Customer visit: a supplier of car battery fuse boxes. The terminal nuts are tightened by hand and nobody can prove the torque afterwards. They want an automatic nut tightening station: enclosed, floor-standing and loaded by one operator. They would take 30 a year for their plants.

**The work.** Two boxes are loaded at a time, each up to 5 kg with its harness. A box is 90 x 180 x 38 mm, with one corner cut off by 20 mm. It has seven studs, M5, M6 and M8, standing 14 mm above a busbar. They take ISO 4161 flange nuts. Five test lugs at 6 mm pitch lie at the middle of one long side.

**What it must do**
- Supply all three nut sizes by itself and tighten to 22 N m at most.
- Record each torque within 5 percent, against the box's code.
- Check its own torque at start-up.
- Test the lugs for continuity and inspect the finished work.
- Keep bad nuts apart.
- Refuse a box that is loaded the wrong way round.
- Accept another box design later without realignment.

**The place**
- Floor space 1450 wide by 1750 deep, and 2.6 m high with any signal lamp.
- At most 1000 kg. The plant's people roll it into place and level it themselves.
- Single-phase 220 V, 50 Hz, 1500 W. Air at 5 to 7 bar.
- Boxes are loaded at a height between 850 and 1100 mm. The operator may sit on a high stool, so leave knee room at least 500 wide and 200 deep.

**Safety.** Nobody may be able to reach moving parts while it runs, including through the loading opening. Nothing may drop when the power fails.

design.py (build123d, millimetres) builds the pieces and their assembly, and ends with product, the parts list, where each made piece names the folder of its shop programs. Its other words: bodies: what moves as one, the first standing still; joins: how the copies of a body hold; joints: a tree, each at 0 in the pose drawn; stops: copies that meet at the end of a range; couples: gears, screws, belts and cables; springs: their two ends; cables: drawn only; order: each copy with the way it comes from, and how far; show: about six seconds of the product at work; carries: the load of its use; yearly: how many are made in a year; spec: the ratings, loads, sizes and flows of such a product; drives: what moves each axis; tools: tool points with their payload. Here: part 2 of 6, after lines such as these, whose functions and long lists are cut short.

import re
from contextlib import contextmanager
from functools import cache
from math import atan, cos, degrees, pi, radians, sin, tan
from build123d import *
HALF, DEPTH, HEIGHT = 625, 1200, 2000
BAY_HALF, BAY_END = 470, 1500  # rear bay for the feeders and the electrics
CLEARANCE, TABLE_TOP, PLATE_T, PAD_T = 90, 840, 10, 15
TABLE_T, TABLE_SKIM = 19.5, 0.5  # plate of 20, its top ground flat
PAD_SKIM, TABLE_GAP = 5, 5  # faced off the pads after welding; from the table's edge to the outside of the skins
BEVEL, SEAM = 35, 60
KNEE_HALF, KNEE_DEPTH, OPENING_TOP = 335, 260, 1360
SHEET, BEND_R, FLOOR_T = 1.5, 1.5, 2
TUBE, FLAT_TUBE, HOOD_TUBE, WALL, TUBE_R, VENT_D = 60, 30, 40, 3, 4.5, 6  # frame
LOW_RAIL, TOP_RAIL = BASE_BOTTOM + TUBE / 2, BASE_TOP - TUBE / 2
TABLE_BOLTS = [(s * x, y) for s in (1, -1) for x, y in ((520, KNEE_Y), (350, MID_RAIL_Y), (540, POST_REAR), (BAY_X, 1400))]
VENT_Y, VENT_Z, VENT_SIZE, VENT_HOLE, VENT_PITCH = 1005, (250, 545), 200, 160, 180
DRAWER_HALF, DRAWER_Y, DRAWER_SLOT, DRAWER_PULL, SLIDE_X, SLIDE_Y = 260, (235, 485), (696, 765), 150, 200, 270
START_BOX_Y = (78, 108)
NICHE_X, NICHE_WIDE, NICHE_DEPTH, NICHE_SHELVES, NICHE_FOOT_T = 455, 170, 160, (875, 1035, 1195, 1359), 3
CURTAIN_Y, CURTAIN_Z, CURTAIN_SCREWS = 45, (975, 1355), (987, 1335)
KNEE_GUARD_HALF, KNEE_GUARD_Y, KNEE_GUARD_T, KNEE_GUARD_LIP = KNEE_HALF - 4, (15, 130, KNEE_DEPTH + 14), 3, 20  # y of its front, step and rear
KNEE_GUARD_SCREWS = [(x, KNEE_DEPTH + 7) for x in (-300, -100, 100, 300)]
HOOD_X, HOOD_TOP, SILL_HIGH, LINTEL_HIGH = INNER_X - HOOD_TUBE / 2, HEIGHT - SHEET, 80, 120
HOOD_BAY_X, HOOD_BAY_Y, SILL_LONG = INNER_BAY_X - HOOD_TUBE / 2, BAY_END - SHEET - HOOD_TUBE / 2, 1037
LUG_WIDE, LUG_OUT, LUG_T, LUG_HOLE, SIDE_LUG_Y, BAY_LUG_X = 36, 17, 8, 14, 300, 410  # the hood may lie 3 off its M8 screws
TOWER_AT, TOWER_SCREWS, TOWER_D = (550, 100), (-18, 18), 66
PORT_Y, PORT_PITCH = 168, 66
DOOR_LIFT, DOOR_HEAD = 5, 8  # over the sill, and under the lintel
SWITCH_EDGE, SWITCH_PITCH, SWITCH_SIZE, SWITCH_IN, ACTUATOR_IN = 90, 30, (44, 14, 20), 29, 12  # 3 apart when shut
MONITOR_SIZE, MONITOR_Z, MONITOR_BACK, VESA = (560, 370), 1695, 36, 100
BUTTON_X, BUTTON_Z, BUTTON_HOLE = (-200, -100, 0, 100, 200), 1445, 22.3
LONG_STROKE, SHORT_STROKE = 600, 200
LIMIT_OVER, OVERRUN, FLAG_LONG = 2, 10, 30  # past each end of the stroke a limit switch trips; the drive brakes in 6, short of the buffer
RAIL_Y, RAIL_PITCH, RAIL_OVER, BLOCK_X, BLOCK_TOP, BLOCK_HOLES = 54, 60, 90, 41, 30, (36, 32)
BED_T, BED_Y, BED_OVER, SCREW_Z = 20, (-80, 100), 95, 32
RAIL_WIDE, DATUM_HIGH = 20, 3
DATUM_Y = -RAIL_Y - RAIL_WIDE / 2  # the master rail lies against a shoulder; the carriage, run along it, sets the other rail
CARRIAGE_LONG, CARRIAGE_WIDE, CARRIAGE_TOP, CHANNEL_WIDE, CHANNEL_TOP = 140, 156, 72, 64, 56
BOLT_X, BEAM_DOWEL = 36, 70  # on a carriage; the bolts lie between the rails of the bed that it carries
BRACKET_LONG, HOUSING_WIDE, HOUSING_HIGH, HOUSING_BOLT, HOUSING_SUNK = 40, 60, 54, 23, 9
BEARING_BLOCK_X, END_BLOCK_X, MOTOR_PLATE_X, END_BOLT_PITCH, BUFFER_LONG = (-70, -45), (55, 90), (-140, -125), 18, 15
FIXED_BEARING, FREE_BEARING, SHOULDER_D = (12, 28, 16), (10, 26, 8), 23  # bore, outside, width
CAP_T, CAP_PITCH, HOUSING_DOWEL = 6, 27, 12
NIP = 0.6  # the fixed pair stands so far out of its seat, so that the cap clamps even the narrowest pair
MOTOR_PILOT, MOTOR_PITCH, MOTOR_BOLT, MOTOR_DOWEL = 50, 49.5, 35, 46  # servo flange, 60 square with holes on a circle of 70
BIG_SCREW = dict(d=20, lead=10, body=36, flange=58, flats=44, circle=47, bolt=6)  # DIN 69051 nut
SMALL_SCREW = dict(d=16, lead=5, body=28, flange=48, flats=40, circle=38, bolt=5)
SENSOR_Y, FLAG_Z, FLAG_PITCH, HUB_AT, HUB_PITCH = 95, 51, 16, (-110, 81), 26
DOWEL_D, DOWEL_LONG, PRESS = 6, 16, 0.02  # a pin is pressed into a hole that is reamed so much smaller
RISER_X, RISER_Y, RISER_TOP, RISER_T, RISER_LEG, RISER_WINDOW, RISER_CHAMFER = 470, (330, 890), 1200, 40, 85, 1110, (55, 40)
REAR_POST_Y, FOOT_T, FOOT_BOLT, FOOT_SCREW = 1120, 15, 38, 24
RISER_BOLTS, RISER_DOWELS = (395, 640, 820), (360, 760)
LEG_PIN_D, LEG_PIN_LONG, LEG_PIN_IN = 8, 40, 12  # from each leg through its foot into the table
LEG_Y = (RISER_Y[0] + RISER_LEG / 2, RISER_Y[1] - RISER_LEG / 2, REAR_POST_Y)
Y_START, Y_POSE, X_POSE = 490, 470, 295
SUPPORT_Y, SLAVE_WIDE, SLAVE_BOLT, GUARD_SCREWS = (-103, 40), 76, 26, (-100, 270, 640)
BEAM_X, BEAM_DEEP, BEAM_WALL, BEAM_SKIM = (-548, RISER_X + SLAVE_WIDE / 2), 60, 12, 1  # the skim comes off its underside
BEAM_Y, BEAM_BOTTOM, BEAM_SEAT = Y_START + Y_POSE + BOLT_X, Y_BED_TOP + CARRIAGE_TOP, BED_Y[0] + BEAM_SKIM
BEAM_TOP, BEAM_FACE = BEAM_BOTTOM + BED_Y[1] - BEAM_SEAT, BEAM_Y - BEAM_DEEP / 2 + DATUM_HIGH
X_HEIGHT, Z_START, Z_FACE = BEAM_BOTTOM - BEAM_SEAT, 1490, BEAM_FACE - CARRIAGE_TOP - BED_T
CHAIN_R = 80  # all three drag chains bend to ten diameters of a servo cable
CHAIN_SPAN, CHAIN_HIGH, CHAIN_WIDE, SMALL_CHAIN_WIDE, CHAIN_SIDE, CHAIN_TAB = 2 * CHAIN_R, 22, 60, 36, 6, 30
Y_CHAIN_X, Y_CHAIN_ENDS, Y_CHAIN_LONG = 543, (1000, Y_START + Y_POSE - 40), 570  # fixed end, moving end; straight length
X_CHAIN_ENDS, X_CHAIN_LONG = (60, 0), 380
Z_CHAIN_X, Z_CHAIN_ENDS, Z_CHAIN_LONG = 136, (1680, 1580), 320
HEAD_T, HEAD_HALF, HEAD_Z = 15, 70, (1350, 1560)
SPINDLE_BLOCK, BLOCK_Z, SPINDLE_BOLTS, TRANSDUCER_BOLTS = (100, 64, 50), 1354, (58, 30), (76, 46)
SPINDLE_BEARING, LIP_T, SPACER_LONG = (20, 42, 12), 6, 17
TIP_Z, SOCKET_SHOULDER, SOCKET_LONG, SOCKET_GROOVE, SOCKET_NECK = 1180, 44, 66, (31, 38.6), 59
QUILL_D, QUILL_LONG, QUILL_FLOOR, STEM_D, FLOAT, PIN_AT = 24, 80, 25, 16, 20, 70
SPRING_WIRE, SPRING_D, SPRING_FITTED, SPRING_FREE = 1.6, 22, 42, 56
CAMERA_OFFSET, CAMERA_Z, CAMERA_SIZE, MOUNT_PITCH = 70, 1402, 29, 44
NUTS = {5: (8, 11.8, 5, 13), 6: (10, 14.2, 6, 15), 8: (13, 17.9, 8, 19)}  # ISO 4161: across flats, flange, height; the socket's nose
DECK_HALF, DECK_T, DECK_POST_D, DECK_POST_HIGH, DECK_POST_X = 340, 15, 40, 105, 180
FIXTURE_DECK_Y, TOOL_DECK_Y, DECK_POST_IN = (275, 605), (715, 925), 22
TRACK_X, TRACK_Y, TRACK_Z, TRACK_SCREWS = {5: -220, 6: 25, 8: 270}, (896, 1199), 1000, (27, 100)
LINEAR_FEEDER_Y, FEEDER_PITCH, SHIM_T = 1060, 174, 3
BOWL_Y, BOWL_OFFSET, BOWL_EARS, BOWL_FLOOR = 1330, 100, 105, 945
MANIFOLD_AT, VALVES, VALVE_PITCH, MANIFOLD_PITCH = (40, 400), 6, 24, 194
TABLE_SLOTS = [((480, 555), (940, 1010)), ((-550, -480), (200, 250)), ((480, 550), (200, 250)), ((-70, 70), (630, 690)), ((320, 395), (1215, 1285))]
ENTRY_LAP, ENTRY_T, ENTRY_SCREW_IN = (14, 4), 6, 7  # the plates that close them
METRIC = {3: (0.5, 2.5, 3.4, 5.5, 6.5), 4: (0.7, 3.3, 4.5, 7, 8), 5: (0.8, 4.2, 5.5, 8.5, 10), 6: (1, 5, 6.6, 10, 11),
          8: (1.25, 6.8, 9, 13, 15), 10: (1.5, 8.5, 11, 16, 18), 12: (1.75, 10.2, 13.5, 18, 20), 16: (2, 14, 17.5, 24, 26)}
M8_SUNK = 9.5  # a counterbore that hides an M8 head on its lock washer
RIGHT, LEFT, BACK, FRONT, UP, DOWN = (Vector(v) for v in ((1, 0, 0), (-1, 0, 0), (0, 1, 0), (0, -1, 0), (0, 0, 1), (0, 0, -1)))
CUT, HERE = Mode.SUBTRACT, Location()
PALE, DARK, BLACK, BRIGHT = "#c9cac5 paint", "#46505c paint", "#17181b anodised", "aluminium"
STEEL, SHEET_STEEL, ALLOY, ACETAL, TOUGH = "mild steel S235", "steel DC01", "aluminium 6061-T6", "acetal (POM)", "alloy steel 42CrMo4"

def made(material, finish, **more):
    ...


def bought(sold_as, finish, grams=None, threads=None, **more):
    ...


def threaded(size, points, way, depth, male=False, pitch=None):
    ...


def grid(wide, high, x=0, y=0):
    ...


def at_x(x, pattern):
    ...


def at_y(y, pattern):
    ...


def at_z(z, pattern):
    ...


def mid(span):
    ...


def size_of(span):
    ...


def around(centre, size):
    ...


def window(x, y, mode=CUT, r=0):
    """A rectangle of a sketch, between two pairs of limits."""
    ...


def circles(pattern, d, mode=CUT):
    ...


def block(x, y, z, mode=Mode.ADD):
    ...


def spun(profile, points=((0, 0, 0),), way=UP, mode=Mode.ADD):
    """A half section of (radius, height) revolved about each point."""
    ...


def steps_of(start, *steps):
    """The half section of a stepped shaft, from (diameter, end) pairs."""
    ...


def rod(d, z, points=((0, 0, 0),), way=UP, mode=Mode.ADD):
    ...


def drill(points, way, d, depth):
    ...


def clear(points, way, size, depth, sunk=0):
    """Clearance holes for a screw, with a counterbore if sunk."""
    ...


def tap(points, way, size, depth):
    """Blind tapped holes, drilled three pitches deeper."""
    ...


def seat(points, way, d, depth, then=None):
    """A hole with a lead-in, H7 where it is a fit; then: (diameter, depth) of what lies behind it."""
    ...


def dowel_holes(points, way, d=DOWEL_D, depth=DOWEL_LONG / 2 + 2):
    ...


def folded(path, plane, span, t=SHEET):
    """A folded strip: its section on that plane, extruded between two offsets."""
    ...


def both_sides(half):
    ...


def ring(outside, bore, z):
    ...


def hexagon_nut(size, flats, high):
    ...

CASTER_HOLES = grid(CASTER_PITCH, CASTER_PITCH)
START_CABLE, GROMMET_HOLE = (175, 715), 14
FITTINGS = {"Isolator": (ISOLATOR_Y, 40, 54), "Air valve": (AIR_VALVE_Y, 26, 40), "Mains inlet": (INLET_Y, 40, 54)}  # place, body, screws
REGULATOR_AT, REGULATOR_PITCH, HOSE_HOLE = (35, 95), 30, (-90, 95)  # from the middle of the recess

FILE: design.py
@bought("large washer ISO 7093 M5", "zinc steel", 1.4)
def make_cam_washer():
    return ring(15, 5.3, (0, 1.2))


SWITCH_SCREWS = grid(SWITCH_PITCH, 0)


@bought("coded magnetic safety door switch, two channels, 24 V, on within 5 mm", "yellow plastic", 45)
def make_door_switch():
    long, deep, high = SWITCH_SIZE
    with BuildPart() as switch:
        block(around(0, long), around(0, deep), (0, high))
        clear(at_z(high, SWITCH_SCREWS), UP, 4, high)
    return switch.part


@bought("coded magnet with brass inserts, the door's half of the interlock", "yellow plastic", 20, threaded(4, at_z(0, SWITCH_SCREWS), DOWN, 8))
def make_door_magnet():
    long, deep, high = SWITCH_SIZE
    with BuildPart() as magnet:
        block(around(0, long), around(0, deep), (0, high - DOOR_LIFT - SHEET))
        drill(at_z(0, SWITCH_SCREWS), DOWN, 4, 8)
    return magnet.part


# ======== Niches, drawer and table
@made(SHEET_STEEL, "#20262e paint")
def make_niche():
    half = NICHE_WIDE / 2 + SHEET
    with BuildPart() as niche:
        folded([(half, 0), (half, NICHE_DEPTH), (-half, NICHE_DEPTH), (-half, 0)], Plane.XY, (NICHE_FOOT_T, NICHE_SHELVES[-1] - TABLE_TOP))
        clear([(half, CURTAIN_Y - SHEET, z - TABLE_TOP) for z in CURTAIN_SCREWS], RIGHT, 4, 2 * half)
    return niche.part


@made(SHEET_STEEL, DARK)
def make_niche_shelf():
    back = NICHE_DEPTH - 2 * SHEET - BEND_R
    with BuildPart() as shelf:
        folded([(back, -15), (back, 0), (1, 0), (1, -15)], Plane.YZ, around(0, NICHE_WIDE))
    return shelf.part


NICHE_SCREWS, NICHE_SLIDE = grid(120, 0, 0, NICHE_DEPTH + 15), 6


@made(SHEET_STEEL, "#20262e paint")
def make_niche_foot():
    with BuildPart() as foot:
        with BuildSketch():
            window(around(0, NICHE_WIDE + 8), (0, NICHE_DEPTH + 28), Mode.ADD, 2)
            with Locations(*NICHE_SCREWS):  # it is slid up to the hood's front skin
                SlotCenterToCenter(NICHE_SLIDE, METRIC[5][2], 90, mode=CUT)
        extrude(amount=NICHE_FOOT_T)
    return foot.part


@made(SHEET_STEEL, DARK)
def make_knee_guard():
    """Closes the top of the knee recess and the gap under the light curtain. It steps back to leave the start button in reach."""
    front, back, rear = KNEE_GUARD_Y
    half, t, low, top = KNEE_GUARD_HALF, KNEE_GUARD_T, TABLE_TOP, CURTAIN_Z[0]
    edge = 2 * t + 1
    with BuildPart() as guard:
        folded([(rear, low + t), (back, low + t), (back, top), (front, top), (front, top - KNEE_GUARD_LIP)], Plane.YZ, (edge - half, half - edge), t)
        folded([(half, front), (half, back), (-half, back), (-half, front)], Plane.XY, (low + edge, top - edge), t)  # its cheeks
        block((-half, half), (back + t + 1, rear), (low, low + t))
        clear(at_z(low + t, KNEE_GUARD_SCREWS), UP, 5, t)
    return guard.part


SLIDE_EARS, SLIDE_SCREWS, SLIDE_HIGH = (255, 285), (30, 190), 12  # from the slide's front end


@made(SHEET_STEEL, PALE)
def make_keyboard_tray():
    with BuildPart() as tray:
        folded([(DRAWER_Y[0], 18), (DRAWER_Y[0], 0), (DRAWER_Y[1], 0), (DRAWER_Y[1], 18)], Plane.YZ, around(0, 2 * DRAWER_HALF))
        clear([(s * SLIDE_X, SLIDE_Y + y, 0) for s in (1, -1) for y in SLIDE_SCREWS], DOWN, 4, SHEET)
    return tray.part


@bought("drawer slide 35 x 12, 150 travel", "zinc steel", 260)
def make_slide_rail():
    with BuildPart() as rail:
        block((-17.5, 17.5), (0, 240), (0, 9))
        block((-17.5, 17.5), (240, 295), (0, 2))
        block((-12.05, 12.05), (0, 230), (2, 9), CUT)
        block((-14.05, 14.05), (0, 230), (2, 5.05), CUT)
        block((-4.1, 4.1), (210 - DRAWER_PULL, 220), (0, 2), CUT)
        clear([(0, y, 2) for y in SLIDE_EARS], UP, 4, 2)
    return rail.part


@bought("drawer slide 35 x 12, 150 travel", "zinc steel", 180, threaded(4, [(0, y, SLIDE_HIGH) for y in SLIDE_SCREWS], UP, 8))
def make_slide_runner():
    with BuildPart() as runner:
        block((-12, 12), (0, 225), (2.05, SLIDE_HIGH))
        block((-14, 14), (0, 225), (2.05, 5))
        block((-4, 4), (210, 220), (0.5, 2.05))
        drill([(0, y, SLIDE_HIGH) for y in SLIDE_SCREWS], UP, 4, 8)
    return runner.part


@bought("cordless keyboard", "black plastic", 550)
def make_keyboard():
    with BuildPart() as keyboard:
        with BuildSketch():
            RectangleRounded(370, 140, 6)
        extrude(amount=20)
        with BuildSketch(Plane.XY.offset(20)):
            with GridLocations(88, 25, 4, 5):
                Rectangle(84, 21)
        extrude(amount=7)
    return keyboard.part


def deck_posts(span):
    return grid(2 * DECK_POST_X, size_of(span) - 2 * DECK_POST_IN, 0, mid(span))


def bowl_at(size):
    return TRACK_X[size] - BOWL_OFFSET, BOWL_Y


BOWL_SCREWS = [(BOWL_EARS * cos(radians(a)), BOWL_EARS * sin(radians(a))) for a in (90, 210, 330)]
SIDE_LUGS = grid(2 * (HOOD_X - LUG_OUT) - HOOD_TUBE, 0, 0, SIDE_LUG_Y)
BAY_LUGS = grid(2 * BAY_LUG_X, 0, 0, HOOD_BAY_Y - HOOD_TUBE / 2 - LUG_OUT)
FOOT_BOLTS = [p for s in (1, -1) for y in LEG_Y for p in grid(2 * FOOT_BOLT, 0, s * RISER_X, y)]


LEG_PINS = [(s * RISER_X, y) for s in (1, -1) for y in LEG_Y]
TABLE_EARTH = (370, 1150)


def entry_screws(slot):
    x, y = slot
    return grid(size_of(x) + 2 * (ENTRY_LAP[0] - ENTRY_SCREW_IN), size_of(y) - 2 * ENTRY_SCREW_IN, mid(x), mid(y))


@made(STEEL, "#24262a paint")
def make_table():
    edge = TABLE_GAP
    with BuildPart() as table:
        with BuildSketch():
            Polygon(*both_sides([(KNEE_HALF + edge, KNEE_DEPTH), (KNEE_HALF + edge, edge), (HALF - BEVEL - edge, edge), (HALF - edge, BEVEL + edge),
                                 (HALF - edge, DEPTH - edge), (BAY_HALF - edge, DEPTH - edge), (BAY_HALF - edge, BAY_END - edge)]), align=None)
            for x, y in TABLE_SLOTS:  # cable ways
                window(x, y, r=12)
            circles(TABLE_BOLTS, METRIC[10][2])
            circles(deck_posts(FIXTURE_DECK_Y) + deck_posts(TOOL_DECK_Y), 12)
            circles(FOOT_BOLTS, 10)
            circles(SIDE_LUGS + BAY_LUGS, 8)
            circles([(bowl_at(size)[0] + x, BOWL_Y + y) for size in NUTS for x, y in BOWL_SCREWS], 6)
            circles([p for x in TRACK_X.values() for p in grid(0, FEEDER_PITCH, x, LINEAR_FEEDER_Y)] + [TABLE_EARTH], 6)
            circles([(s * NICHE_X + x, SHEET + y) for s in (1, -1) for x, y in NICHE_SCREWS] + grid(MANIFOLD_PITCH, 0, *MANIFOLD_AT), 5)
            circles([p for slot in TABLE_SLOTS for p in entry_screws(slot)] + KNEE_GUARD_SCREWS, 5)
        extrude(amount=TABLE_T, dir=DOWN)
        seat(at_z(0, LEG_PINS), UP, LEG_PIN_D, TABLE_T)
    return table.part


def cable_entry(slot):
    """Closes a slot of the table; its membrane grips each lead that is pushed through."""
    x, y = slot
    with BuildPart() as entry:
        with BuildSketch():
            window(around(mid(x), size_of(x) + 2 * ENTRY_LAP[0]), around(mid(y), size_of(y) + 2 * ENTRY_LAP[1]), Mode.ADD, 4)
            circles(entry_screws(slot), METRIC[5][2])
            for d, at in THROUGH_TABLE:
                circles([at], d)
        extrude(amount=ENTRY_T)
    return entry.part


def sold_entry(slot):
    return bought("cable entry plate with membrane grommets, IP54, for a cut-out of {} x {}".format(*map(size_of, slot)), "black plastic", 45, material="PA6")


GANTRY_SLOT, LEFT_SLOT, RIGHT_SLOT, MIDDLE_SLOT, BAY_SLOT = TABLE_SLOTS


@sold_entry(GANTRY_SLOT)
def make_gantry_cable_entry():
    return cable_entry(GANTRY_SLOT)


@sold_entry(LEFT_SLOT)
def make_left_cable_entry():
    return cable_entry(LEFT_SLOT)


@sold_entry(RIGHT_SLOT)
def make_right_cable_entry():
    return cable_entry(RIGHT_SLOT)


@sold_entry(MIDDLE_SLOT)
def make_middle_cable_entry():
    return cable_entry(MIDDLE_SLOT)


@sold_entry(BAY_SLOT)
def make_bay_cable_entry():
    return cable_entry(BAY_SLOT)


@bought("ISO7089 M10", "zinc steel")
def make_table_washer():
    return ring(20, 10.5, (0, 2))


@bought("rubber grommet for a 14 hole in 1.5 sheet", "black rubber", material="rubber EPDM")
def make_grommet():
    with BuildPart() as grommet:
        spun(steps_of(-SHEET - 1.5, (GROMMET_HOLE + 2, -SHEET), (GROMMET_HOLE, 0), (GROMMET_HOLE + 5, 2)))
        drill([(0, 0, 2)], UP, 8.5, 5)
    return grommet.part


# ======== Bought fittings of the cabinet. A panel fitting has the panel's face at z = 0.
@bought("levelling foot M16 x 110, pad 76", "zinc steel", 520, threaded(16, [(0, 0, 135)], UP, 100, True))
def make_levelling_foot():
    with BuildPart() as foot:
        spun([(0, 6), (38, 6), (38, 11), (14, 22), (8, 22), (8, 135), (0, 135)])
        with BuildSketch(Plane.XY.offset(22)):
            RegularPolygon(11, 6, major_radius=False)
        extrude(amount=12)
    return foot.part


@bought("levelling foot M16 x 110, pad 76", "#8a4a3c rubber", 35, material="rubber NBR")
def make_foot_pad():
    with BuildPart() as pad:
        rod(78, (0, 6))
    return pad.part


@bought("ISO4032 M16", "zinc steel")
def make_foot_nut():
    return hexagon_nut(16, 24, 14.8)


@bought("ISO4032 M16", "steel")
def make_weld_nut():  # bare
    return hexagon_nut(16, 24, 14.8)


WHEEL_AT = (0, 10, -54)


@bought("low swivel caster 63, 350 kg", "blackened steel", 620)
def make_caster_fork():
    with BuildPart() as fork:
        with BuildSketch():
            RectangleRounded(70, 70, 6)
            circles(CASTER_HOLES, METRIC[8][2])
        extrude(amount=-4)
        rod(52, (-16, -4))
        block((-23, 23), (-14, 16), (-20, -16))
        for x in (19, -23):
            with BuildSketch(Plane.YZ.offset(x)):
                Polygon((-14, -20), (2, -64), (16, -64), (16, -20), align=None)
            extrude(amount=4, dir=RIGHT)
        rod(10, (-23, 23), [WHEEL_AT], RIGHT)
    return fork.part


@bought("low swivel caster 63, 350 kg", "black plastic", 140)
def make_caster_wheel():
    with BuildPart() as wheel:
        spun([(5.05, -18), (28, -18), (31.5, -14), (31.5, 14), (28, 18), (5.05, 18)], [WHEEL_AT], RIGHT)
    return wheel.part


VENT_SCREWS = at_z(0, grid(VENT_PITCH, 0))


def grille():
    with BuildSketch() as face:
        RectangleRounded(VENT_SIZE, VENT_SIZE, 6)
    extrude(face.sketch, 9)
    block(around(0, VENT_HOLE - 2), around(0, VENT_HOLE - 2), (-14, 0))
    with BuildSketch(Plane.YZ) as louvres:
        with Locations((-7, 0)), GridLocations(14, 0, 10, 1):
            Polygon((-4, 9), (3, 9), (17, -14), (10, -14), align=None)
    for way in (LEFT, RIGHT):
        extrude(Pos(way * 3) * louvres.sketch, 72, dir=way, mode=CUT)
    drill(VENT_SCREWS, DOWN, 4, 7)


@bought("exhaust filter 200 x 200", "#bfc0b9 plastic", 260, threaded(4, VENT_SCREWS, DOWN, 7))
def make_exhaust_filter():
    with BuildPart() as part:
        grille()
    return part.part


@bought("filter fan 200 x 200, 230 V 19 W", "#bfc0b9 plastic", 820, threaded(4, VENT_SCREWS, DOWN, 7))
def make_filter_fan():
    with BuildPart() as fan:
        grille()
        block((-62, 62), (-62, 62), (-56, -14))
        drill([(0, 0, -56)], DOWN, 116, 42)
        rod(46, (-54, -18))
        for x, y in (((-60, 60), (-2, 2)), ((-2, 2), (-60, 60))):
            block(x, y, (-56, -50))
    return fan.part


def fitting_screws(name):
    return at_z(0, grid(0, FITTINGS[name][2]))


def fitting(name, depth):
    _, body, pitch = FITTINGS[name]
    with BuildSketch() as flange:
        RectangleRounded(body + 24, pitch + 12, 5)
    extrude(flange.sketch, 8)
    rod(body, (-depth, 0))
    drill(fitting_screws(name), DOWN, 4, 7)


@bought("lockable mains isolator switch 2-pole 250 V 25 A", "#c0281e plastic", 170, threaded(4, fitting_screws("Isolator"), DOWN, 7))
def make_isolator():
    with BuildPart() as switch:
        fitting("Isolator", 55)
        spun([(0, 8), (29, 8), (27, 20), (0, 20)])
        block((-6, 6), (-27, 27), (20, 36))
    return switch.part


@bought("lockable air shut-off and dump valve 8 mm, with pressure switch", "#d9b92b plastic", 140, threaded(4, fitting_screws("Air valve"), DOWN, 7))
def make_air_valve():
    with BuildPart() as valve:
        fitting("Air valve", 50)
        rod(34, (8, 18))
        block((-19, 19), (-5, 5), (18, 30))
    return valve.part


@bought("mains inlet IEC 60309 2P+E 230 V 16 A", "#1c5a96 plastic", 130, threaded(4, fitting_screws("Mains inlet"), DOWN, 7))
def make_mains_inlet():
    with BuildPart() as inlet:
        fitting("Mains inlet", 30)
        spun([(21.75, 8), (25, 8), (25, 34), (21.75, 34)])
        rod(5, (8, 30), at_z(0, [(11, 6), (-11, 6), (0, -12)]))
    return inlet.part


REGULATOR_SCREWS = at_y(0, grid(REGULATOR_PITCH, 0))


@bought("air filter regulator G1/4 with gauge and 8 mm coupler, 5 to 7 bar", "#8d9194 paint", 480, threaded(4, REGULATOR_SCREWS, FRONT, 8))
def make_air_regulator():
    with BuildPart() as unit:
        block((-27, 27), (0, 70), (-20, 20))
        spun([(0, -125), (5, -125), (5, -112), (14, -108), (22, -95), (22, -20), (0, -20)], [(0, 42, 0)])
        spun(steps_of(20, (34, 32), (30, 55)), [(0, 42, 0)])
        rod(42, (70, 92), way=BACK)
        spun(steps_of(-48, (16, 40), (22, 75)), [(0, 42, 0)], RIGHT)
        drill(REGULATOR_SCREWS, FRONT, 4, 8)
    return unit.part


@bought("24 inch panel monitor 24 V 25 W, VESA 100", "black plastic", 4200, threaded(4, at_y(MONITOR_BACK, grid(VESA, VESA)), BACK, 10))
def make_monitor():
    wide, high = MONITOR_SIZE
    with BuildPart() as monitor:
        with BuildSketch(Plane.XZ):
            RectangleRounded(wide, high, 6)
        extrude(amount=15)
        block(around(0, wide - 30), (0, MONITOR_BACK), around(0, high - 30))
        block(around(0, wide - 46), (-15, -14), (45 - high / 2, high / 2 - 22), CUT)
        block(around(0, wide - 40), (-14, -12), (42 - high / 2, high / 2 - 19), CUT)
        drill(at_y(MONITOR_BACK, grid(VESA, VESA)), BACK, 4, 10)
    return monitor.part


@bought("24 inch panel monitor 24 V 25 W, VESA 100", "#66738a plastic", 700)
def make_screen():
    wide, high = MONITOR_SIZE
    with BuildPart() as screen:
        block(around(0, wide - 40), (-14, -12), (42 - high / 2, high / 2 - 19))
    return screen.part


BUTTON_THREAD = threaded(22, [(0, 0, -1)], UP, 16, True, 1)


def button(head):
    """On its legend plate, in a hole of 22.3 to IEC 60947-5-1."""
    spun([(0, -42), (10, -42), (10, -17), (11, -17), (11, 0), (14.5, 0), (14.5, 4), (13, 6), *head])


@bought("key selector switch 22 mm, 24 V", "black plastic", 45, BUTTON_THREAD)
def make_mode_switch():
    with BuildPart() as switch:
        button([(11, 6), (11, 10), (0, 10)])
        block((-3, 3), (-11, 11), (10, 24))
    return switch.part


@bought("reset push button 22 mm, 24 V", "#1f3f9c plastic", 35, BUTTON_THREAD)
def make_reset_button():
    with BuildPart() as part:
        button([(11, 6), (11, 11), (0, 12)])
    return part.part


@bought("lit push button 22 mm, 24 V", "#d5dcdc plastic", 35, BUTTON_THREAD)
def make_push_button():
    with BuildPart() as part:
        button([(11, 6), (11, 11), (0, 12)])
    return part.part


@bought("emergency stop button 22 mm, two break contacts, 24 V", "#d0202a plastic", 60, BUTTON_THREAD)
def make_stop_button():
    with BuildPart() as part:
        button([(10, 6), (10, 18), (20, 20), (20, 27), (14, 32), (0, 34)])
    return part.part


@bought("ring nut M22 x 1", "black plastic", 3, threaded(22, [(0, 0, 5)], UP, 5, pitch=1))
def make_button_nut():
    return hexagon_nut(22, 27, 5)


@bought("legend plate for a 22 mm button", "#b8bec2 plastic", 3)
def make_legend_plate():
    with BuildPart() as plate:
        with BuildSketch():
            window((-18, 18), (22, 46), Mode.ADD, 2)
            window((-8, 8), (0, 24), Mode.ADD)
            Circle(14.5)
            Circle(BUTTON_HOLE / 2, mode=CUT)
        extrude(amount=1)
    return plate.part


TOWER = "three-colour tower light 24 V 6 W with buzzer and pole"
TOWER_LENS_Z, TOWER_LENS = 185, 44
TOWER_HOLES = [(0, y, 0) for y in TOWER_SCREWS]


@bought(TOWER, "#d8d8d2 plastic", 380, threaded(4, TOWER_HOLES, DOWN, 8))
def make_tower_base():
    r = TOWER_D / 2
    with BuildPart() as base:
        spun([(5, 0), (26, 0), (26, 12), (17, 42), (10, 50), (10, 115), (16, 118), (r, 136), (r, TOWER_LENS_Z), (0, TOWER_LENS_Z), (0, 130), (5, 130)])
        drill(TOWER_HOLES, DOWN, 4, 8)
    return base.part


def lens(top):
    r = TOWER_D / 2
    with BuildPart() as part:
        spun([(0, 0), (r - 1, 0), (r, 1), (r, TOWER_LENS - 1), *top])
    return part.part


@bought(TOWER, "#d9cfd2 plastic", 50)
def make_green_lens():
    return lens([(TOWER_D / 2 - 1, TOWER_LENS), (0, TOWER_LENS)])


@bought(TOWER, "#ffc21a plastic", 50)
def make_amber_lens():
    return lens([(TOWER_D / 2 - 1, TOWER_LENS), (0, TOWER_LENS)])


@bought(TOWER, "#dccfdb plastic", 60)
def make_red_lens():
    return lens([(TOWER_D / 2, TOWER_LENS + 6), (TOWER_D / 2 - 5, TOWER_LENS + 12), (0, TOWER_LENS + 13)])


# The knee guard closes the gap under the bars.
@bought("safety light curtain bar, type 4, 14 mm resolution over its whole length of 380, M4 threads in its back, 24 V", "#d9b62b paint", 420,
        threaded(4, [(0, 0, z) for z in CURTAIN_SCREWS], LEFT, 8))
def make_light_curtain():
    with BuildPart() as bar:
        with BuildSketch(Plane.XY.offset(CURTAIN_Z[0])):
            window((0, 32), (-22, 22), Mode.ADD, 3)
        extrude(amount=size_of(CURTAIN_Z))
        block((31.5, 32), (-6, 6), (CURTAIN_Z[0] + 2, CURTAIN_Z[1] - 2), CUT)
        drill([(0, 0, z) for z in CURTAIN_SCREWS], LEFT, 4, 8)
    return bar.part


@bought("start button box 24 V", "#2c4552 plastic", 240)
def make_start_box():
    with BuildPart() as box:
        with BuildSketch(Plane.XY.offset(TOP_RAIL - 8)):
            window((0, 60), (10, 120), Mode.ADD, 6)
        extrude(amount=62)
        clear([(60, y, TOP_RAIL) for y in START_BOX_Y], RIGHT, 4, 60, 48)
    return box.part


@bought("start button box 24 V", "#aebbbd plastic", 30)
def make_start_button():
    with BuildPart() as part:
        spun([(0, 0), (22, 0), (22, 8), (17, 13), (0, 15)], [(30, 55, TOP_RAIL + 54)])
    return part.part


@bought("service port box, USB and Ethernet", "#4a3f2c plastic", 70)
def make_service_port():
    with BuildPart() as box:
        with BuildSketch():
            RectangleRounded(85, 52, 4)
        extrude(amount=8)
        block((-22, -6), (-7, 7), (2, 8), CUT)
        block((6, 20), (-3.5, 3.5), (2, 8), CUT)
        clear(at_z(8, grid(PORT_PITCH, 0)), UP, 4, 8)
    return box.part


@bought("cordless hand code scanner", "#e4e6e6 plastic", 170)
def make_scanner():
    with BuildPart() as scanner:
        with BuildSketch():
            window((-60, -10), (0, 75), Mode.ADD, 14)
        extrude(amount=46)
        with BuildSketch():
            window((-25, 62), (14, 46), Mode.ADD, 12)
        extrude(amount=28)
    return scanner.part


# ======== Risers
def riser_leg_holes(y):
    tap(at_z(0, grid(0, 2 * FOOT_SCREW, 0, y)), DOWN, 8, 17)
    dowel_holes([(0, y, 0)], DOWN, LEG_PIN_D - PRESS, LEG_PIN_IN + 2)


RISER_HIGH = RISER_TOP - TABLE_TOP - FOOT_T


@made(ALLOY, "#e2e2e6 paint")
def make_riser():
    (front, rear), (run, rise) = RISER_Y, RISER_CHAMFER
    a, b, top = front + RISER_LEG, rear - RISER_LEG, RISER_WINDOW - TABLE_TOP - FOOT_T
    with BuildPart() as riser:
        with BuildSketch(Plane.YZ) as portal:
            Polygon((front, 0), (a, 0), (a, top - rise), (a + run, top), (b - run, top), (b, top - rise), (b, 0), (rear, 0),
                    (rear, RISER_HIGH), (front, RISER_HIGH), align=None)
            fillet([v for v in portal.sketch_local.vertices() if 1 < v.Y < RISER_HIGH - 1], 20)
        extrude(amount=RISER_T / 2, both=True)
        tap([(0, y, RISER_HIGH) for y in RISER_BOLTS], UP, 8, 17)
        dowel_holes([(0, y, RISER_HIGH) for y in RISER_DOWELS], UP, DOWEL_D - PRESS)
        for y in LEG_Y[:2]:
            riser_leg_holes(y)
    return riser.part


@made(ALLOY, "#e2e2e6 paint")
def make_riser_post():
    with BuildPart() as post:
        Box(RISER_T, RISER_LEG, RISER_HIGH, align=(Align.CENTER, Align.CENTER, Align.MIN))
        tap([(0, 0, RISER_HIGH)], UP, 8, 17)
        riser_leg_holes(0)
    return post.part


@made(ALLOY, BRIGHT)
def make_riser_foot():
    with BuildPart() as foot:
        with BuildSketch():
            RectangleRounded(2 * FOOT_BOLT + 34, RISER_LEG, 5)
        extrude(amount=FOOT_T)
        clear(at_z(0, grid(2 * FOOT_BOLT, 0)), DOWN, 10, FOOT_T)
        clear(at_z(0, grid(0, 2 * FOOT_SCREW)), DOWN, 8, FOOT_T, M8_SUNK)
        seat([(0, 0, FOOT_T)], UP, LEG_PIN_D, FOOT_T)
    return foot.part


# ======== Parts of the three linear axes
def rail_holes(stroke):
    count = int((stroke + 2 * RAIL_OVER - 40) // RAIL_PITCH) + 1
    return [stroke / 2 + (k - (count - 1) / 2) * RAIL_PITCH for k in range(count)]


def sensor_places(stroke):
    """Two limits and the home."""
    return [(x, SENSOR_Y) for x in (-FLAG_LONG / 2 - LIMIT_OVER, FLAG_LONG, stroke + FLAG_LONG / 2 + LIMIT_OVER)]


BEARING_BOLTS, END_BOLTS = grid(0, 2 * HOUSING_BOLT, mid(BEARING_BLOCK_X)), grid(END_BOLT_PITCH, 2 * HOUSING_BOLT, mid(END_BLOCK_X))


def housing_bolts(stroke):
    return [*BEARING_BOLTS, *[(stroke + x, y) for x, y in END_BOLTS]]


def housing_dowels(x, shift=0):
    return grid(0, 2 * HOUSING_DOWEL, mid(x) + shift)


def bed_dowels(stroke):
    return housing_dowels(BEARING_BLOCK_X) + housing_dowels(END_BLOCK_X, stroke) + MOTOR_DOWELS


MOTOR_BOLTS, MOTOR_DOWELS = grid(0, 2 * MOTOR_BOLT, mid(MOTOR_PLATE_X)), grid(0, 2 * MOTOR_DOWEL, mid(MOTOR_PLATE_X))
HUB_SCREWS, THRUST_X = grid(0, HUB_PITCH, *HUB_AT), BEARING_BLOCK_X[0] - NIP
CARRIAGE_BOLTS, CARRIAGE_DOWELS, BEAM_DOWELS = grid(2 * BOLT_X, 2 * RAIL_Y), grid(2 * BOLT_X, 0), grid(0, 2 * BEAM_DOWEL, BOLT_X)
BRACKET_SCREWS, FLAG_SCREWS = grid(22, 48), grid(FLAG_PITCH, 0, 0, FLAG_Z)
CAP_SCREWS, MOTOR_SCREWS = grid(CAP_PITCH, CAP_PITCH, 0, SCREW_Z), grid(MOTOR_PITCH, MOTOR_PITCH)


def block_screws(y):
    return [p for x in (-BLOCK_X, BLOCK_X) for p in grid(*BLOCK_HOLES, x, y)]


def datum(x, edge=BED_Y[0]):
    """The shoulder for the master rail."""
    block(x, (edge, DATUM_Y), (0, DATUM_HIGH))


def bed_holes(stroke, through=None):
    """What an axis needs of its bed; through: the wall of a hollow one."""
    rails = [(x, y) for x in rail_holes(stroke) for y in (-RAIL_Y, RAIL_Y)]
    for pattern, size, depth in ((rails, 5, 13), (housing_bolts(stroke) + MOTOR_BOLTS, 6, 12), (sensor_places(stroke) + HUB_SCREWS, 3, 8)):
        for x, y in pattern:
            drill([(x, y, 0)], UP, size, through) if through and y < BED_Y[1] - BEAM_WALL else tap([(x, y, 0)], UP, size, depth)
    seat(at_z(0, bed_dowels(stroke)), UP, DOWEL_D - PRESS, through or BED_T)


Y_BED_X = (RISER_Y[0] - Y_START, LONG_STROKE + BED_OVER)
Y_BED_BOLTS, Y_BED_DOWELS = ([(y - Y_START, 0) for y in places] for places in ((*RISER_BOLTS, REAR_POST_Y), RISER_DOWELS))


@made(ALLOY, BLACK)
def make_y_bed():
    with BuildPart() as bed:
        block(Y_BED_X, BED_Y, (-BED_T, 0))
        datum(Y_BED_X)
        bed_holes(LONG_STROKE)
        clear(at_z(0, Y_BED_BOLTS), UP, 8, BED_T, 9)
        seat(at_z(-BED_T, Y_BED_DOWELS), DOWN, DOWEL_D, BED_T)
        tap([(x, BED_Y[0], -BED_T / 2) for x in GUARD_SCREWS], FRONT, 4, 9)
    return bed.part

@made(SHEET_STEEL, "#17181b paint")
def make_y_guard():
    with BuildPart() as guard:
        with BuildSketch(Plane.XZ.offset(-BED_Y[0])):
            window((Y_BED_X[0] + 35, Y_BED_X[1]), (-BED_T, CARRIAGE_TOP - 4), Mode.ADD, 3)
            circles([(x, -BED_T / 2) for x in GUARD_SCREWS], METRIC[4][2])
        extrude(amount=SHEET)
    return guard.part


def chain_screws(wide, x=0, y=0):
    return grid(0, wide / 2 - 3, x, y)


@made(ALLOY, BLACK)
def make_support_bed():
    """Its rail has no shoulder: the beam, run along the master rail, sets it parallel."""
    chain = RISER_X - Y_CHAIN_X
    with BuildPart() as bed:
        with BuildSketch():
            window(Y_BED_X, SUPPORT_Y, Mode.ADD)
            window(around(LONG_STROKE + 20, 110), (SUPPORT_Y[0] - 20, chain + 40), r=12)  # the cables rise here
        extrude(amount=-BED_T)
        tap([(x, 0, 0) for x in rail_holes(LONG_STROKE)], UP, 5, 13)
        tap(at_z(0, chain_screws(CHAIN_WIDE, Y_CHAIN_ENDS[0] - Y_START + CHAIN_TAB / 2, chain)), UP, 4, 10)
        clear(at_z(0, Y_BED_BOLTS), UP, 8, BED_T, 9)
        seat(at_z(-BED_T, Y_BED_DOWELS), DOWN, DOWEL_D, BED_T)
    return bed.part


BEAM_BOLTS = [-RISER_X - RAIL_Y, -RISER_X + RAIL_Y, RISER_X - SLAVE_BOLT, RISER_X + SLAVE_BOLT]


@made(ALLOY, BRIGHT)
def make_beam():
    """Box section; its face and its underside are milled in one set-up. It lies in the frame of the X axis.
    A round and a diamond dowel keep it square on the driven carriage; on the other one it is only bolted, where it comes to lie."""
    centre, wall, ends = DATUM_HIGH - BEAM_DEEP / 2, BEAM_WALL, [x + X_POSE for x in BEAM_X]
    with BuildPart() as beam:
        with BuildSketch(Plane.YZ.offset(ends[0])):
            window((BEAM_SEAT, BED_Y[1]), (DATUM_HIGH - BEAM_DEEP, 0), Mode.ADD)
            window((BED_Y[0] + wall, BED_Y[1] - wall), around(centre, BEAM_DEEP - 2 * wall))
        extrude(amount=size_of(BEAM_X))
        datum(ends, BEAM_SEAT)
        bed_holes(LONG_STROKE, wall - DATUM_HIGH)
        clear([(x + X_POSE, BEAM_SEAT, centre) for x in BEAM_BOLTS], FRONT, 8, wall - BEAM_SKIM)
        drill([(x + X_POSE, BED_Y[1], centre) for x in BEAM_BOLTS], BACK, 15, wall)
        seat([(y - RISER_X + X_POSE, BEAM_SEAT, centre) for _, y in BEAM_DOWELS], FRONT, DOWEL_D, wall - BEAM_SKIM)
        drill([(X_POSE + X_CHAIN_ENDS[0] + CHAIN_TAB / 2, BED_Y[1], z) for _, z in chain_screws(CHAIN_WIDE, 0, centre)], BACK, 4, wall)
    return beam.part


Z_MOUNT, Z_BED_X = Z_START - X_HEIGHT, (MOTOR_PLATE_X[0] - 5, SHORT_STROKE + BED_OVER)
X_ARM_SCREWS, Z_ARM_SCREWS = [(Z_START - z, X_CHAIN_ENDS[1] + CHAIN_TAB / 2) for z in (1525, 1565)], [(-70, 75), (-45, 75)]


@made(ALLOY, BRIGHT)
def make_z_bed():
    with BuildPart() as bed:
        block(Z_BED_X, BED_Y, (-BED_T, 0))
        datum(Z_BED_X)
        bed_holes(SHORT_STROKE)
        clear([(Z_MOUNT + y, x, 0) for x, y in CARRIAGE_BOLTS], UP, 8, BED_T, 9)
        seat([(Z_MOUNT + y, x, -BED_T) for x, y in CARRIAGE_DOWELS], DOWN, DOWEL_D, BED_T)
        tap(at_z(-BED_T, X_ARM_SCREWS + Z_ARM_SCREWS), DOWN, 5, 10)
    return bed.part


@made(ALLOY, BRIGHT)
def make_carriage():
    with BuildPart() as carriage:
        with BuildSketch(Plane.YZ):
            window(around(0, CARRIAGE_WIDE), (BLOCK_TOP, CARRIAGE_TOP), Mode.ADD)
            window(around(0, CHANNEL_WIDE), (BLOCK_TOP, CHANNEL_TOP))
        extrude(amount=CARRIAGE_LONG / 2, both=True)
        high = CARRIAGE_TOP - BLOCK_TOP
        clear(at_z(CARRIAGE_TOP, block_screws(RAIL_Y) + block_screws(-RAIL_Y)), UP, 5, high, 17)
        clear(at_z(CARRIAGE_TOP, BRACKET_SCREWS), UP, 5, CARRIAGE_TOP - CHANNEL_TOP, 5.5)
        tap(at_z(CARRIAGE_TOP, CARRIAGE_BOLTS), UP, 8, 18)
        seat(at_z(CARRIAGE_TOP, CARRIAGE_DOWELS), UP, DOWEL_D - PRESS, CARRIAGE_TOP - CHANNEL_TOP)
        dowel_holes(at_z(CARRIAGE_TOP, BEAM_DOWELS), UP, DOWEL_D - PRESS)
        tap(at_y(CARRIAGE_WIDE / 2, FLAG_SCREWS), BACK, 4, 10)
    return carriage.part


Y_ARM_SCREWS = grid(FLAG_PITCH, 0, 0, FLAG_Z)
Y_ARM_X = Y_CHAIN_ENDS[1] + CHAIN_TAB / 2 - Y_START - Y_POSE


@made(ALLOY, BRIGHT)
def make_support_carriage():
    with BuildPart() as carriage:
        block(around(0, CARRIAGE_LONG), around(0, SLAVE_WIDE), (BLOCK_TOP, CARRIAGE_TOP))
        clear(at_z(CARRIAGE_TOP, block_screws(0)), UP, 5, CARRIAGE_TOP - BLOCK_TOP, 17)
        tap(at_z(CARRIAGE_TOP, grid(0, 2 * SLAVE_BOLT, BOLT_X)), UP, 8, 18)
        tap([(Y_ARM_X + x, -SLAVE_WIDE / 2, z) for x, z in Y_ARM_SCREWS], FRONT, 4, 10)
    return carriage.part


def housing(x, bolts):
    block(x, around(0, HOUSING_WIDE), (0, HOUSING_HIGH))
    clear(at_z(HOUSING_HIGH, bolts), UP, 6, HOUSING_HIGH, HOUSING_SUNK)
    dowel_holes(at_z(0, housing_dowels(x)), DOWN)


@made(ALLOY, BLACK)
def make_bearing_block():
    _, outside, wide = FIXED_BEARING
    with BuildPart() as part:
        housing(BEARING_BLOCK_X, BEARING_BOLTS)
        seat([(BEARING_BLOCK_X[0], 0, SCREW_Z)], LEFT, outside, wide - NIP, (SHOULDER_D, size_of(BEARING_BLOCK_X)))
        tap(at_x(BEARING_BLOCK_X[0], CAP_SCREWS), LEFT, 4, 10)
    return part.part


@made(ALLOY, BLACK)
def make_end_block():
    with BuildPart() as part:
        housing(END_BLOCK_X, END_BOLTS)
        seat([(END_BLOCK_X[1], 0, SCREW_Z)], RIGHT, FREE_BEARING[1], FREE_BEARING[2] + 2, (SHOULDER_D, size_of(END_BLOCK_X)))
        tap(at_x(END_BLOCK_X[1], CAP_SCREWS), RIGHT, 4, 10)
    return part.part


@made(ALLOY, BLACK)
def make_bearing_cap():
    with BuildPart() as cap:
        with BuildSketch():
            RectangleRounded(CAP_PITCH + 13, CAP_PITCH + 13, 6)
        extrude(amount=CAP_T)
        drill([(0, 0, CAP_T)], UP, SHOULDER_D + 1, CAP_T)
        clear(at_z(CAP_T, grid(CAP_PITCH, CAP_PITCH)), UP, 4, CAP_T)
    return cap.part


@made(ALLOY, BLACK)
def make_motor_plate():
    back, high = MOTOR_PLATE_X[0], 2 * SCREW_Z
    with BuildPart() as plate:
        block(MOTOR_PLATE_X, around(0, 2 * MOTOR_DOWEL + 14), (0, high))
        seat([(back, 0, SCREW_Z)], LEFT, MOTOR_PILOT, size_of(MOTOR_PLATE_X))
        drill([(back, y, SCREW_Z + z) for y, z in MOTOR_SCREWS], LEFT, 5, size_of(MOTOR_PLATE_X))
        clear(at_z(high, MOTOR_BOLTS), UP, 6, high, HOUSING_SUNK)
        dowel_holes(at_z(0, MOTOR_DOWELS), DOWN)
    return plate.part


def nut_screws(screw):
    pitch = screw["circle"] * cos(pi / 4)
    return grid(pitch, pitch, 0, SCREW_Z)


def nut_bracket(screw):
    face = BRACKET_LONG / 2
    with BuildPart() as bracket:
        block((-face, face), around(0, HOUSING_WIDE), (2 * SCREW_Z - CHANNEL_TOP, CHANNEL_TOP))
        seat([(face, 0, SCREW_Z)], RIGHT, screw["body"], BRACKET_LONG)
        tap(at_x(face, nut_screws(screw)), RIGHT, screw["bolt"], 12)
        tap(at_z(CHANNEL_TOP, BRACKET_SCREWS), UP, 5, 11)
    return bracket.part


@made(ALLOY, BLACK)
def make_nut_bracket():
    return nut_bracket(BIG_SCREW)


@made(ALLOY, BLACK)
def make_z_nut_bracket():
    return nut_bracket(SMALL_SCREW)


@made(SHEET_STEEL, "zinc steel")
def make_sensor_flag():
    side = CARRIAGE_WIDE / 2
    with BuildPart() as flag:
        folded([(side, FLAG_Z + 9), (side, 9.5), (side + 13, 9.5)], Plane.YZ, around(0, FLAG_LONG))
        clear(at_y(side, FLAG_SCREWS), FRONT, 4, SHEET)
    return flag.part


def rail_section(play=0):
    return both_sides([(10 + play, 0), (10 + play, 6 - play), (7.5 + play, 8.5 - play), (7.5 + play, 10.5 - play), (10 + play, 13 - play), (10 + play, 17.5 + play)])


def rail(stroke):
    with BuildPart() as part:
        with BuildSketch(Plane.YZ.offset(-RAIL_OVER)):
            Polygon(*rail_section(), align=None)
        extrude(amount=stroke + 2 * RAIL_OVER, dir=RIGHT)
        spun(steps_of(0, (9.5, -8.5), (6, -17.5)), [(x, 0, 17.5) for x in rail_holes(stroke)], UP, CUT)
    return part.part


@bought("profile rail HGR20, 780 long", "steel", 1720)
def make_long_rail():
    return rail(LONG_STROKE)


@bought("profile rail HGR20, 380 long", "steel", 840)
def make_short_rail():
    return rail(SHORT_STROKE)


GUIDE_HOLES = at_z(BLOCK_TOP, grid(*BLOCK_HOLES))


@bought("linear ball guide block HGH20CA with wipers and grease nipple", "steel", 300, threaded(5, GUIDE_HOLES, UP, 6.5))
def make_guide_block():
    with BuildPart() as guide:
        block(around(0, 50.5), (-22, 22), (4.6, BLOCK_TOP))
        block(around(0, 77.5), (-21, 21), (4.6, BLOCK_TOP - 1))
        with BuildSketch(Plane.YZ):
            Polygon(*rail_section(0.03), align=None)
        extrude(amount=40, both=True, mode=CUT)
        drill(GUIDE_HOLES, UP, 5, 6.5)
    return guide.part


ON_SCREW = [(0, 0, SCREW_Z)]
JOURNAL_X = THRUST_X + FIXED_BEARING[2]
LOCK_THREAD = threaded(12, [(THRUST_X - 15, 0, SCREW_Z)], LEFT, 15, True, 1)
BIG_UNIT, SMALL_UNIT = "ball screw 20 x 10 C7 with nut, ends machined", "ball screw 16 x 5 C7 with nut, ends machined"


def ball_screw(screw, stroke):
    # its thread is left plain
    far = stroke + END_BLOCK_X[1] - 1
    with BuildPart() as part:
        spun(steps_of(THRUST_X - 32, (10, THRUST_X - 15), (FIXED_BEARING[0], JOURNAL_X), (16, JOURNAL_X + 5), (screw["d"] - 0.06, far - 13),
                      (14, far - FREE_BEARING[2]), (FREE_BEARING[0] + 0.01, far + 3)), ON_SCREW, RIGHT)
    return part.part


def ball_nut(screw):
    face = BRACKET_LONG / 2
    with BuildPart() as nut:
        spun(steps_of(-face, (screw["body"] - 0.02, face), (screw["flange"], face + 10)), ON_SCREW, RIGHT)
        block((-face, face + 10), (-30, 30), around(SCREW_Z, screw["flats"]), Mode.INTERSECT)
        drill([(face + 10, 0, SCREW_Z)], RIGHT, screw["d"], 2 * face + 10)
        clear(at_x(face + 10, nut_screws(screw)), RIGHT, screw["bolt"], 10)
    return nut.part


@bought(BIG_UNIT, "steel", 1730, LOCK_THREAD)
def make_ball_screw():
    return ball_screw(BIG_SCREW, LONG_STROKE)


@bought(BIG_UNIT, "steel", 330)
def make_ball_nut():
    return ball_nut(BIG_SCREW)


@bought(SMALL_UNIT, "steel", 530, LOCK_THREAD)
def make_z_ball_screw():
    return ball_screw(SMALL_SCREW, SHORT_STROKE)


@bought(SMALL_UNIT, "steel", 220)
def make_z_ball_nut():
    return ball_nut(SMALL_SCREW)


@bought(f"urethane end buffer 35 x 22 x {BUFFER_LONG}", "#c8782a rubber", 10, material="TPU")
def make_buffer():
    return ring(35, 22, (0, BUFFER_LONG))


@bought(f"urethane end buffer 28 x 18 x {BUFFER_LONG}", "#c8782a rubber", 7, material="TPU")
def make_z_buffer():
    return ring(28, 18, (0, BUFFER_LONG))


@bought("angular contact ball bearing pair 7001 DB, 12 x 28 x 16, sealed", "steel", 14)
def make_thrust_inner_ring():
    return ring(17.1, FIXED_BEARING[0], (0, FIXED_BEARING[2]))


@bought("angular contact ball bearing pair 7001 DB, 12 x 28 x 16, sealed", "steel", 32)
def make_thrust_outer_ring():
    return ring(FIXED_BEARING[1], 17.2, (0, FIXED_BEARING[2]))


@bought("BEARING 6000", "steel")
def make_end_inner_ring():
    return ring(15.1, FREE_BEARING[0], (0, FREE_BEARING[2]))


@bought("BEARING 6000", "steel")
def make_end_outer_ring():
    return ring(FREE_BEARING[1], 15.2, (0, FREE_BEARING[2]))


@bought("bearing lock nut M12 x 1 with set screw", "blackened steel", 18, threaded(12, [(0, 0, 0)], DOWN, 14, pitch=1))
def make_lock_nut():
    with BuildPart() as nut:
        with BuildSketch(Plane.XY.offset(7)):
            RegularPolygon(9.5, 6, major_radius=False)
        extrude(amount=7)
        rod(16.5, (0, 7))
        drill([(0, 0, 14)], UP, 12, 14)
    return nut.part


@bought("disc coupling 39 x 34 with clamp hubs, bores 14 and 10, 10 N m", BRIGHT, 90)
def make_coupling():
    with BuildPart() as coupling:
        spun([(7, 0), (19.5, 0), (19.5, 15), (16, 15), (16, 19), (19.5, 19), (19.5, 34), (5, 34), (5, 17), (7, 17)])
        spun(steps_of(-20, (4, 20)), [(0, 14, 5), (0, 14, 29)], RIGHT, CUT)
    return coupling.part


SERVO = "AC servo motor 220 V 400 W, 1.27 N m at 3000 rpm, 5000 at most, 17-bit absolute encoder"
BRAKE_SERVO = "AC servo motor 220 V 200 W, 0.64 N m at 3000 rpm, 24 V spring brake, 17-bit absolute encoder"
SERVO_LONG, BRAKE_SERVO_LONG, PLUG_IN, PLUG_HIGH = 105, 125, 20, 46


def stator(length):
    """Flange on z = 0, shaft to +z, plug toward +y."""
    with BuildPart() as motor:
        with BuildSketch() as body:
            Rectangle(60, 60)
            chamfer(body.vertices(), 17)
        extrude(amount=-length)
        with BuildSketch():
            RectangleRounded(60, 60, 4)
            circles(MOTOR_SCREWS, METRIC[5][2])
        extrude(amount=-7)
        rod(MOTOR_PILOT - 0.03, (0, 3))
        block((-11, 11), (30, 38), around(PLUG_IN - length, 26))
        rod(16, (38, PLUG_HIGH), [(0, 0, PLUG_IN - length)], BACK)
        spun(steps_of(20 - length, (15.06, 34 - length), (33, -16), (15.06, 3)), mode=CUT)
    return motor.part


def rotor(length):
    with BuildPart() as part:
        spun(steps_of(20.1 - length, (15, 34.1 - length), (32, -16.1), (15, 3), (14, 30)))
    return part.part


@bought(SERVO, "black paint", 950)
def make_servo_stator():
    return stator(SERVO_LONG)


@bought(SERVO, "steel", 350)
def make_servo_rotor():
    return rotor(SERVO_LONG)


@bought(BRAKE_SERVO, "black paint", 1100)
def make_brake_servo_stator():
    return stator(BRAKE_SERVO_LONG)


@bought(BRAKE_SERVO, "steel", 300)
def make_brake_servo_rotor():
    return rotor(BRAKE_SERVO_LONG)


@bought("flat inductive limit sensor 24 V, 4 mm range", "#d9a520 plastic", 8)
def make_axis_sensor():
    with BuildPart() as sensor:
        block((-6, 6), (-15, 5), (0, 8))
        clear([(0, 0, 8)], UP, 3, 8)
    return sensor.part


HUB_HIGH = 26


@bought("sensor hub, three M8 ports, 24 V", "black plastic", 35)
def make_sensor_hub():
    with BuildPart() as hub:
        block((-14, 14), (-20, 20), (0, HUB_HIGH))
        clear(at_z(HUB_HIGH, grid(0, HUB_PITCH)), UP, 3, HUB_HIGH, 16)
    return hub.part


# ======== Drag chains
# Their end brackets are pieces; the links that roll between them are drawn with the cables
def chain_end(wide):
    with BuildPart() as part:
        block((0, CHAIN_TAB), around(0, wide), (0, 2))
        for y in around(0, wide - CHAIN_SIDE):
            block((0, 12), around(y, CHAIN_SIDE), (2, CHAIN_HIGH))
        clear(at_z(0, chain_screws(wide, CHAIN_TAB / 2)), DOWN, 4, 2)
    return part.part


@bought(f"end bracket of a drag chain 17 x 48, R{CHAIN_R}, with strain relief", "black plastic", 9, material="PA6")
def make_chain_end():
    return chain_end(CHAIN_WIDE)


@bought(f"end bracket of a drag chain 17 x 24, R{CHAIN_R}, with strain relief", "black plastic", 7, material="PA6")
def make_z_chain_end():
    return chain_end(SMALL_CHAIN_WIDE)


CHAIN_BLOCK_HIGH, ARM_T = CHAIN_SPAN - BED_T - CARRIAGE_TOP - HEAD_T, 4


@made(SHEET_STEEL, "zinc steel")
def make_y_chain_arm():
    side, chain_y = -SLAVE_WIDE / 2, RISER_X - Y_CHAIN_X
    with BuildPart() as arm:
        folded([(side, FLAG_Z - 10), (side, CHAIN_SPAN), (chain_y - CHAIN_WIDE / 2, CHAIN_SPAN)], Plane.YZ, around(0, CHAIN_TAB + 4), ARM_T)
        clear(at_y(side, Y_ARM_SCREWS), BACK, 4, ARM_T)
        drill(at_z(CHAIN_SPAN, chain_screws(CHAIN_WIDE, 0, chain_y)), UP, 4, ARM_T)
    return arm.part


@made(SHEET_STEEL, "zinc steel")
def make_x_chain_arm():
    back, top = Z_FACE + BED_T, BEAM_TOP + CHAIN_SPAN
    with BuildPart() as arm:
        folded([(BEAM_Y + CHAIN_WIDE / 2, top), (back, top), (back, Z_START - X_ARM_SCREWS[0][0] - 12)], Plane.YZ, around(0, CHAIN_TAB + 4), ARM_T)
        clear([(0, back, Z_START - x) for x, _ in X_ARM_SCREWS], FRONT, 5, ARM_T)
        drill(at_z(top, chain_screws(CHAIN_WIDE, 0, BEAM_Y)), UP, 4, ARM_T)
    return arm.part


@made(SHEET_STEEL, "zinc steel")
def make_z_chain_arm():
    top, right = Z_START - Z_CHAIN_ENDS[0] - CHAIN_TAB, Z_CHAIN_X + SMALL_CHAIN_WIDE / 2 + 2
    with BuildPart() as arm:
        with BuildSketch() as outline:
            Polygon((-30, 62), (-30, 100), (-110, right), (top, right), (top, 110), (-120, 62), align=None)
            fillet(outline.vertices(), 4)
            circles(Z_ARM_SCREWS, METRIC[5][2])
            circles(chain_screws(SMALL_CHAIN_WIDE, top + CHAIN_TAB / 2, Z_CHAIN_X), 4)
        extrude(amount=ARM_T, dir=DOWN)
    return arm.part


@made(ALLOY, BRIGHT)
def make_z_chain_block():
    """Stands on the head plate's arm and carries the Z chain's moving end, whose screws pass through it."""
    with BuildPart() as part:
        block((0, CHAIN_TAB), around(0, SMALL_CHAIN_WIDE + 4), (-CHAIN_BLOCK_HIGH, 0))
        clear(at_z(0, chain_screws(SMALL_CHAIN_WIDE, CHAIN_TAB / 2)), UP, 4, CHAIN_BLOCK_HIGH)
    return part.part


# ======== Spindle
HEAD_BOLTS = [(y, Z_START + x) for x, y in CARRIAGE_BOLTS]
SPINDLE_SCREWS = grid(*SPINDLE_BOLTS, 0, SPINDLE_BLOCK[2] / 2)
HEAD_CHAIN_SCREWS = [(y, x) for x, y in chain_screws(SMALL_CHAIN_WIDE, Z_CHAIN_ENDS[1] + CHAIN_TAB / 2, Z_CHAIN_X)]


@made(ALLOY, BRIGHT)
def make_head_plate():
    """Its front lies on y = 0; its arm carries the Z chain."""
    (low, high), arm, right = HEAD_Z, Z_CHAIN_ENDS[1] + CHAIN_TAB, Z_CHAIN_X + SMALL_CHAIN_WIDE / 2 + 2
    with BuildPart() as plate:
        with BuildSketch(Plane.XZ) as outline:
            Polygon((-HEAD_HALF, low), (HEAD_HALF, low), (HEAD_HALF, high - 35), (right, arm - 35), (right, arm), (HEAD_HALF, arm),
                    (20, high), (-HEAD_HALF, high), align=None)
            fillet(outline.vertices(), 10)
        extrude(amount=HEAD_T, dir=BACK)
        clear(at_y(0, HEAD_BOLTS), FRONT, 8, HEAD_T, M8_SUNK)
        drill([(x, 0, BLOCK_Z + z) for x, z in SPINDLE_SCREWS], FRONT, 6, HEAD_T)
        drill(at_y(0, HEAD_CHAIN_SCREWS), FRONT, 4, HEAD_T)
        seat([(y, HEAD_T, Z_START + x) for x, y in CARRIAGE_DOWELS], BACK, DOWEL_D, HEAD_T)
        seat(at_y(0, grid(2 * HEAD_DOWEL, 0, 0, BLOCK_Z + SPINDLE_BLOCK[2] / 2)), FRONT, DOWEL_D - PRESS, HEAD_T)
    return plate.part


HEAD_DOWEL = 42
MOUNT_SCREWS = grid(MOUNT_PITCH, 0, 0, SPINDLE_BLOCK[2] / 2)


@made(ALLOY, BRIGHT)
def make_spindle_block():
    wide, deep, high = SPINDLE_BLOCK
    with BuildPart() as part:
        Box(wide, deep, high, align=(Align.CENTER, Align.CENTER, Align.MIN))
        seat([(0, 0, high)], UP, SPINDLE_BEARING[1], high - LIP_T, (SPINDLE_BEARING[1] - 6, high))
        tap(at_z(high, grid(*TRANSDUCER_BOLTS)), UP, 5, 10)
        clear(at_y(-deep / 2, SPINDLE_SCREWS), FRONT, 6, deep, 6.5)
        tap(at_y(-deep / 2, MOUNT_SCREWS), FRONT, 4, 10)
        dowel_holes(at_y(deep / 2, grid(2 * HEAD_DOWEL, 0, 0, high / 2)), BACK)
    return part.part


@bought("BEARING 6004", "steel")
def make_spindle_inner_ring():
    return ring(27, SPINDLE_BEARING[0], (0, SPINDLE_BEARING[2]))


@bought("BEARING 6004", "steel")
def make_spindle_outer_ring():
    return ring(SPINDLE_BEARING[1], 27.1, (0, SPINDLE_BEARING[2]))


INNER_SPACER, OUTER_SPACER = (25, 20.1), (41.8, 36)  # outside, bore


@made("steel C45", "steel")
def make_inner_spacer():
    return ring(*INNER_SPACER, (0, SPACER_LONG))


@made("steel C45", "steel")
def make_outer_spacer():
    return ring(*OUTER_SPACER, (0, SPACER_LONG))


QUILL_Z = TIP_Z + SOCKET_SHOULDER
COLLAR_Z, BEARING_Z = QUILL_Z + QUILL_LONG + SPRING_FITTED, BLOCK_Z + LIP_T
SHAFT_Z = QUILL_Z + QUILL_FLOOR + FLOAT + 2  # its lower end
SHAFT_STEPS = [(STEM_D - 0.05, COLLAR_Z - SHAFT_Z), (26, BEARING_Z - SHAFT_Z), (SPINDLE_BEARING[0] + 0.01, BEARING_Z - SHAFT_Z + 38)]
SHAFT_LONG, SHAFT_RELIEF, SHAFT_SQUARE, SHAFT_PILOT = SHAFT_STEPS[-1][1] + 12, 18.4, 14, (10, 20)
SHAFT_PIN = QUILL_Z + PIN_AT - SHAFT_Z
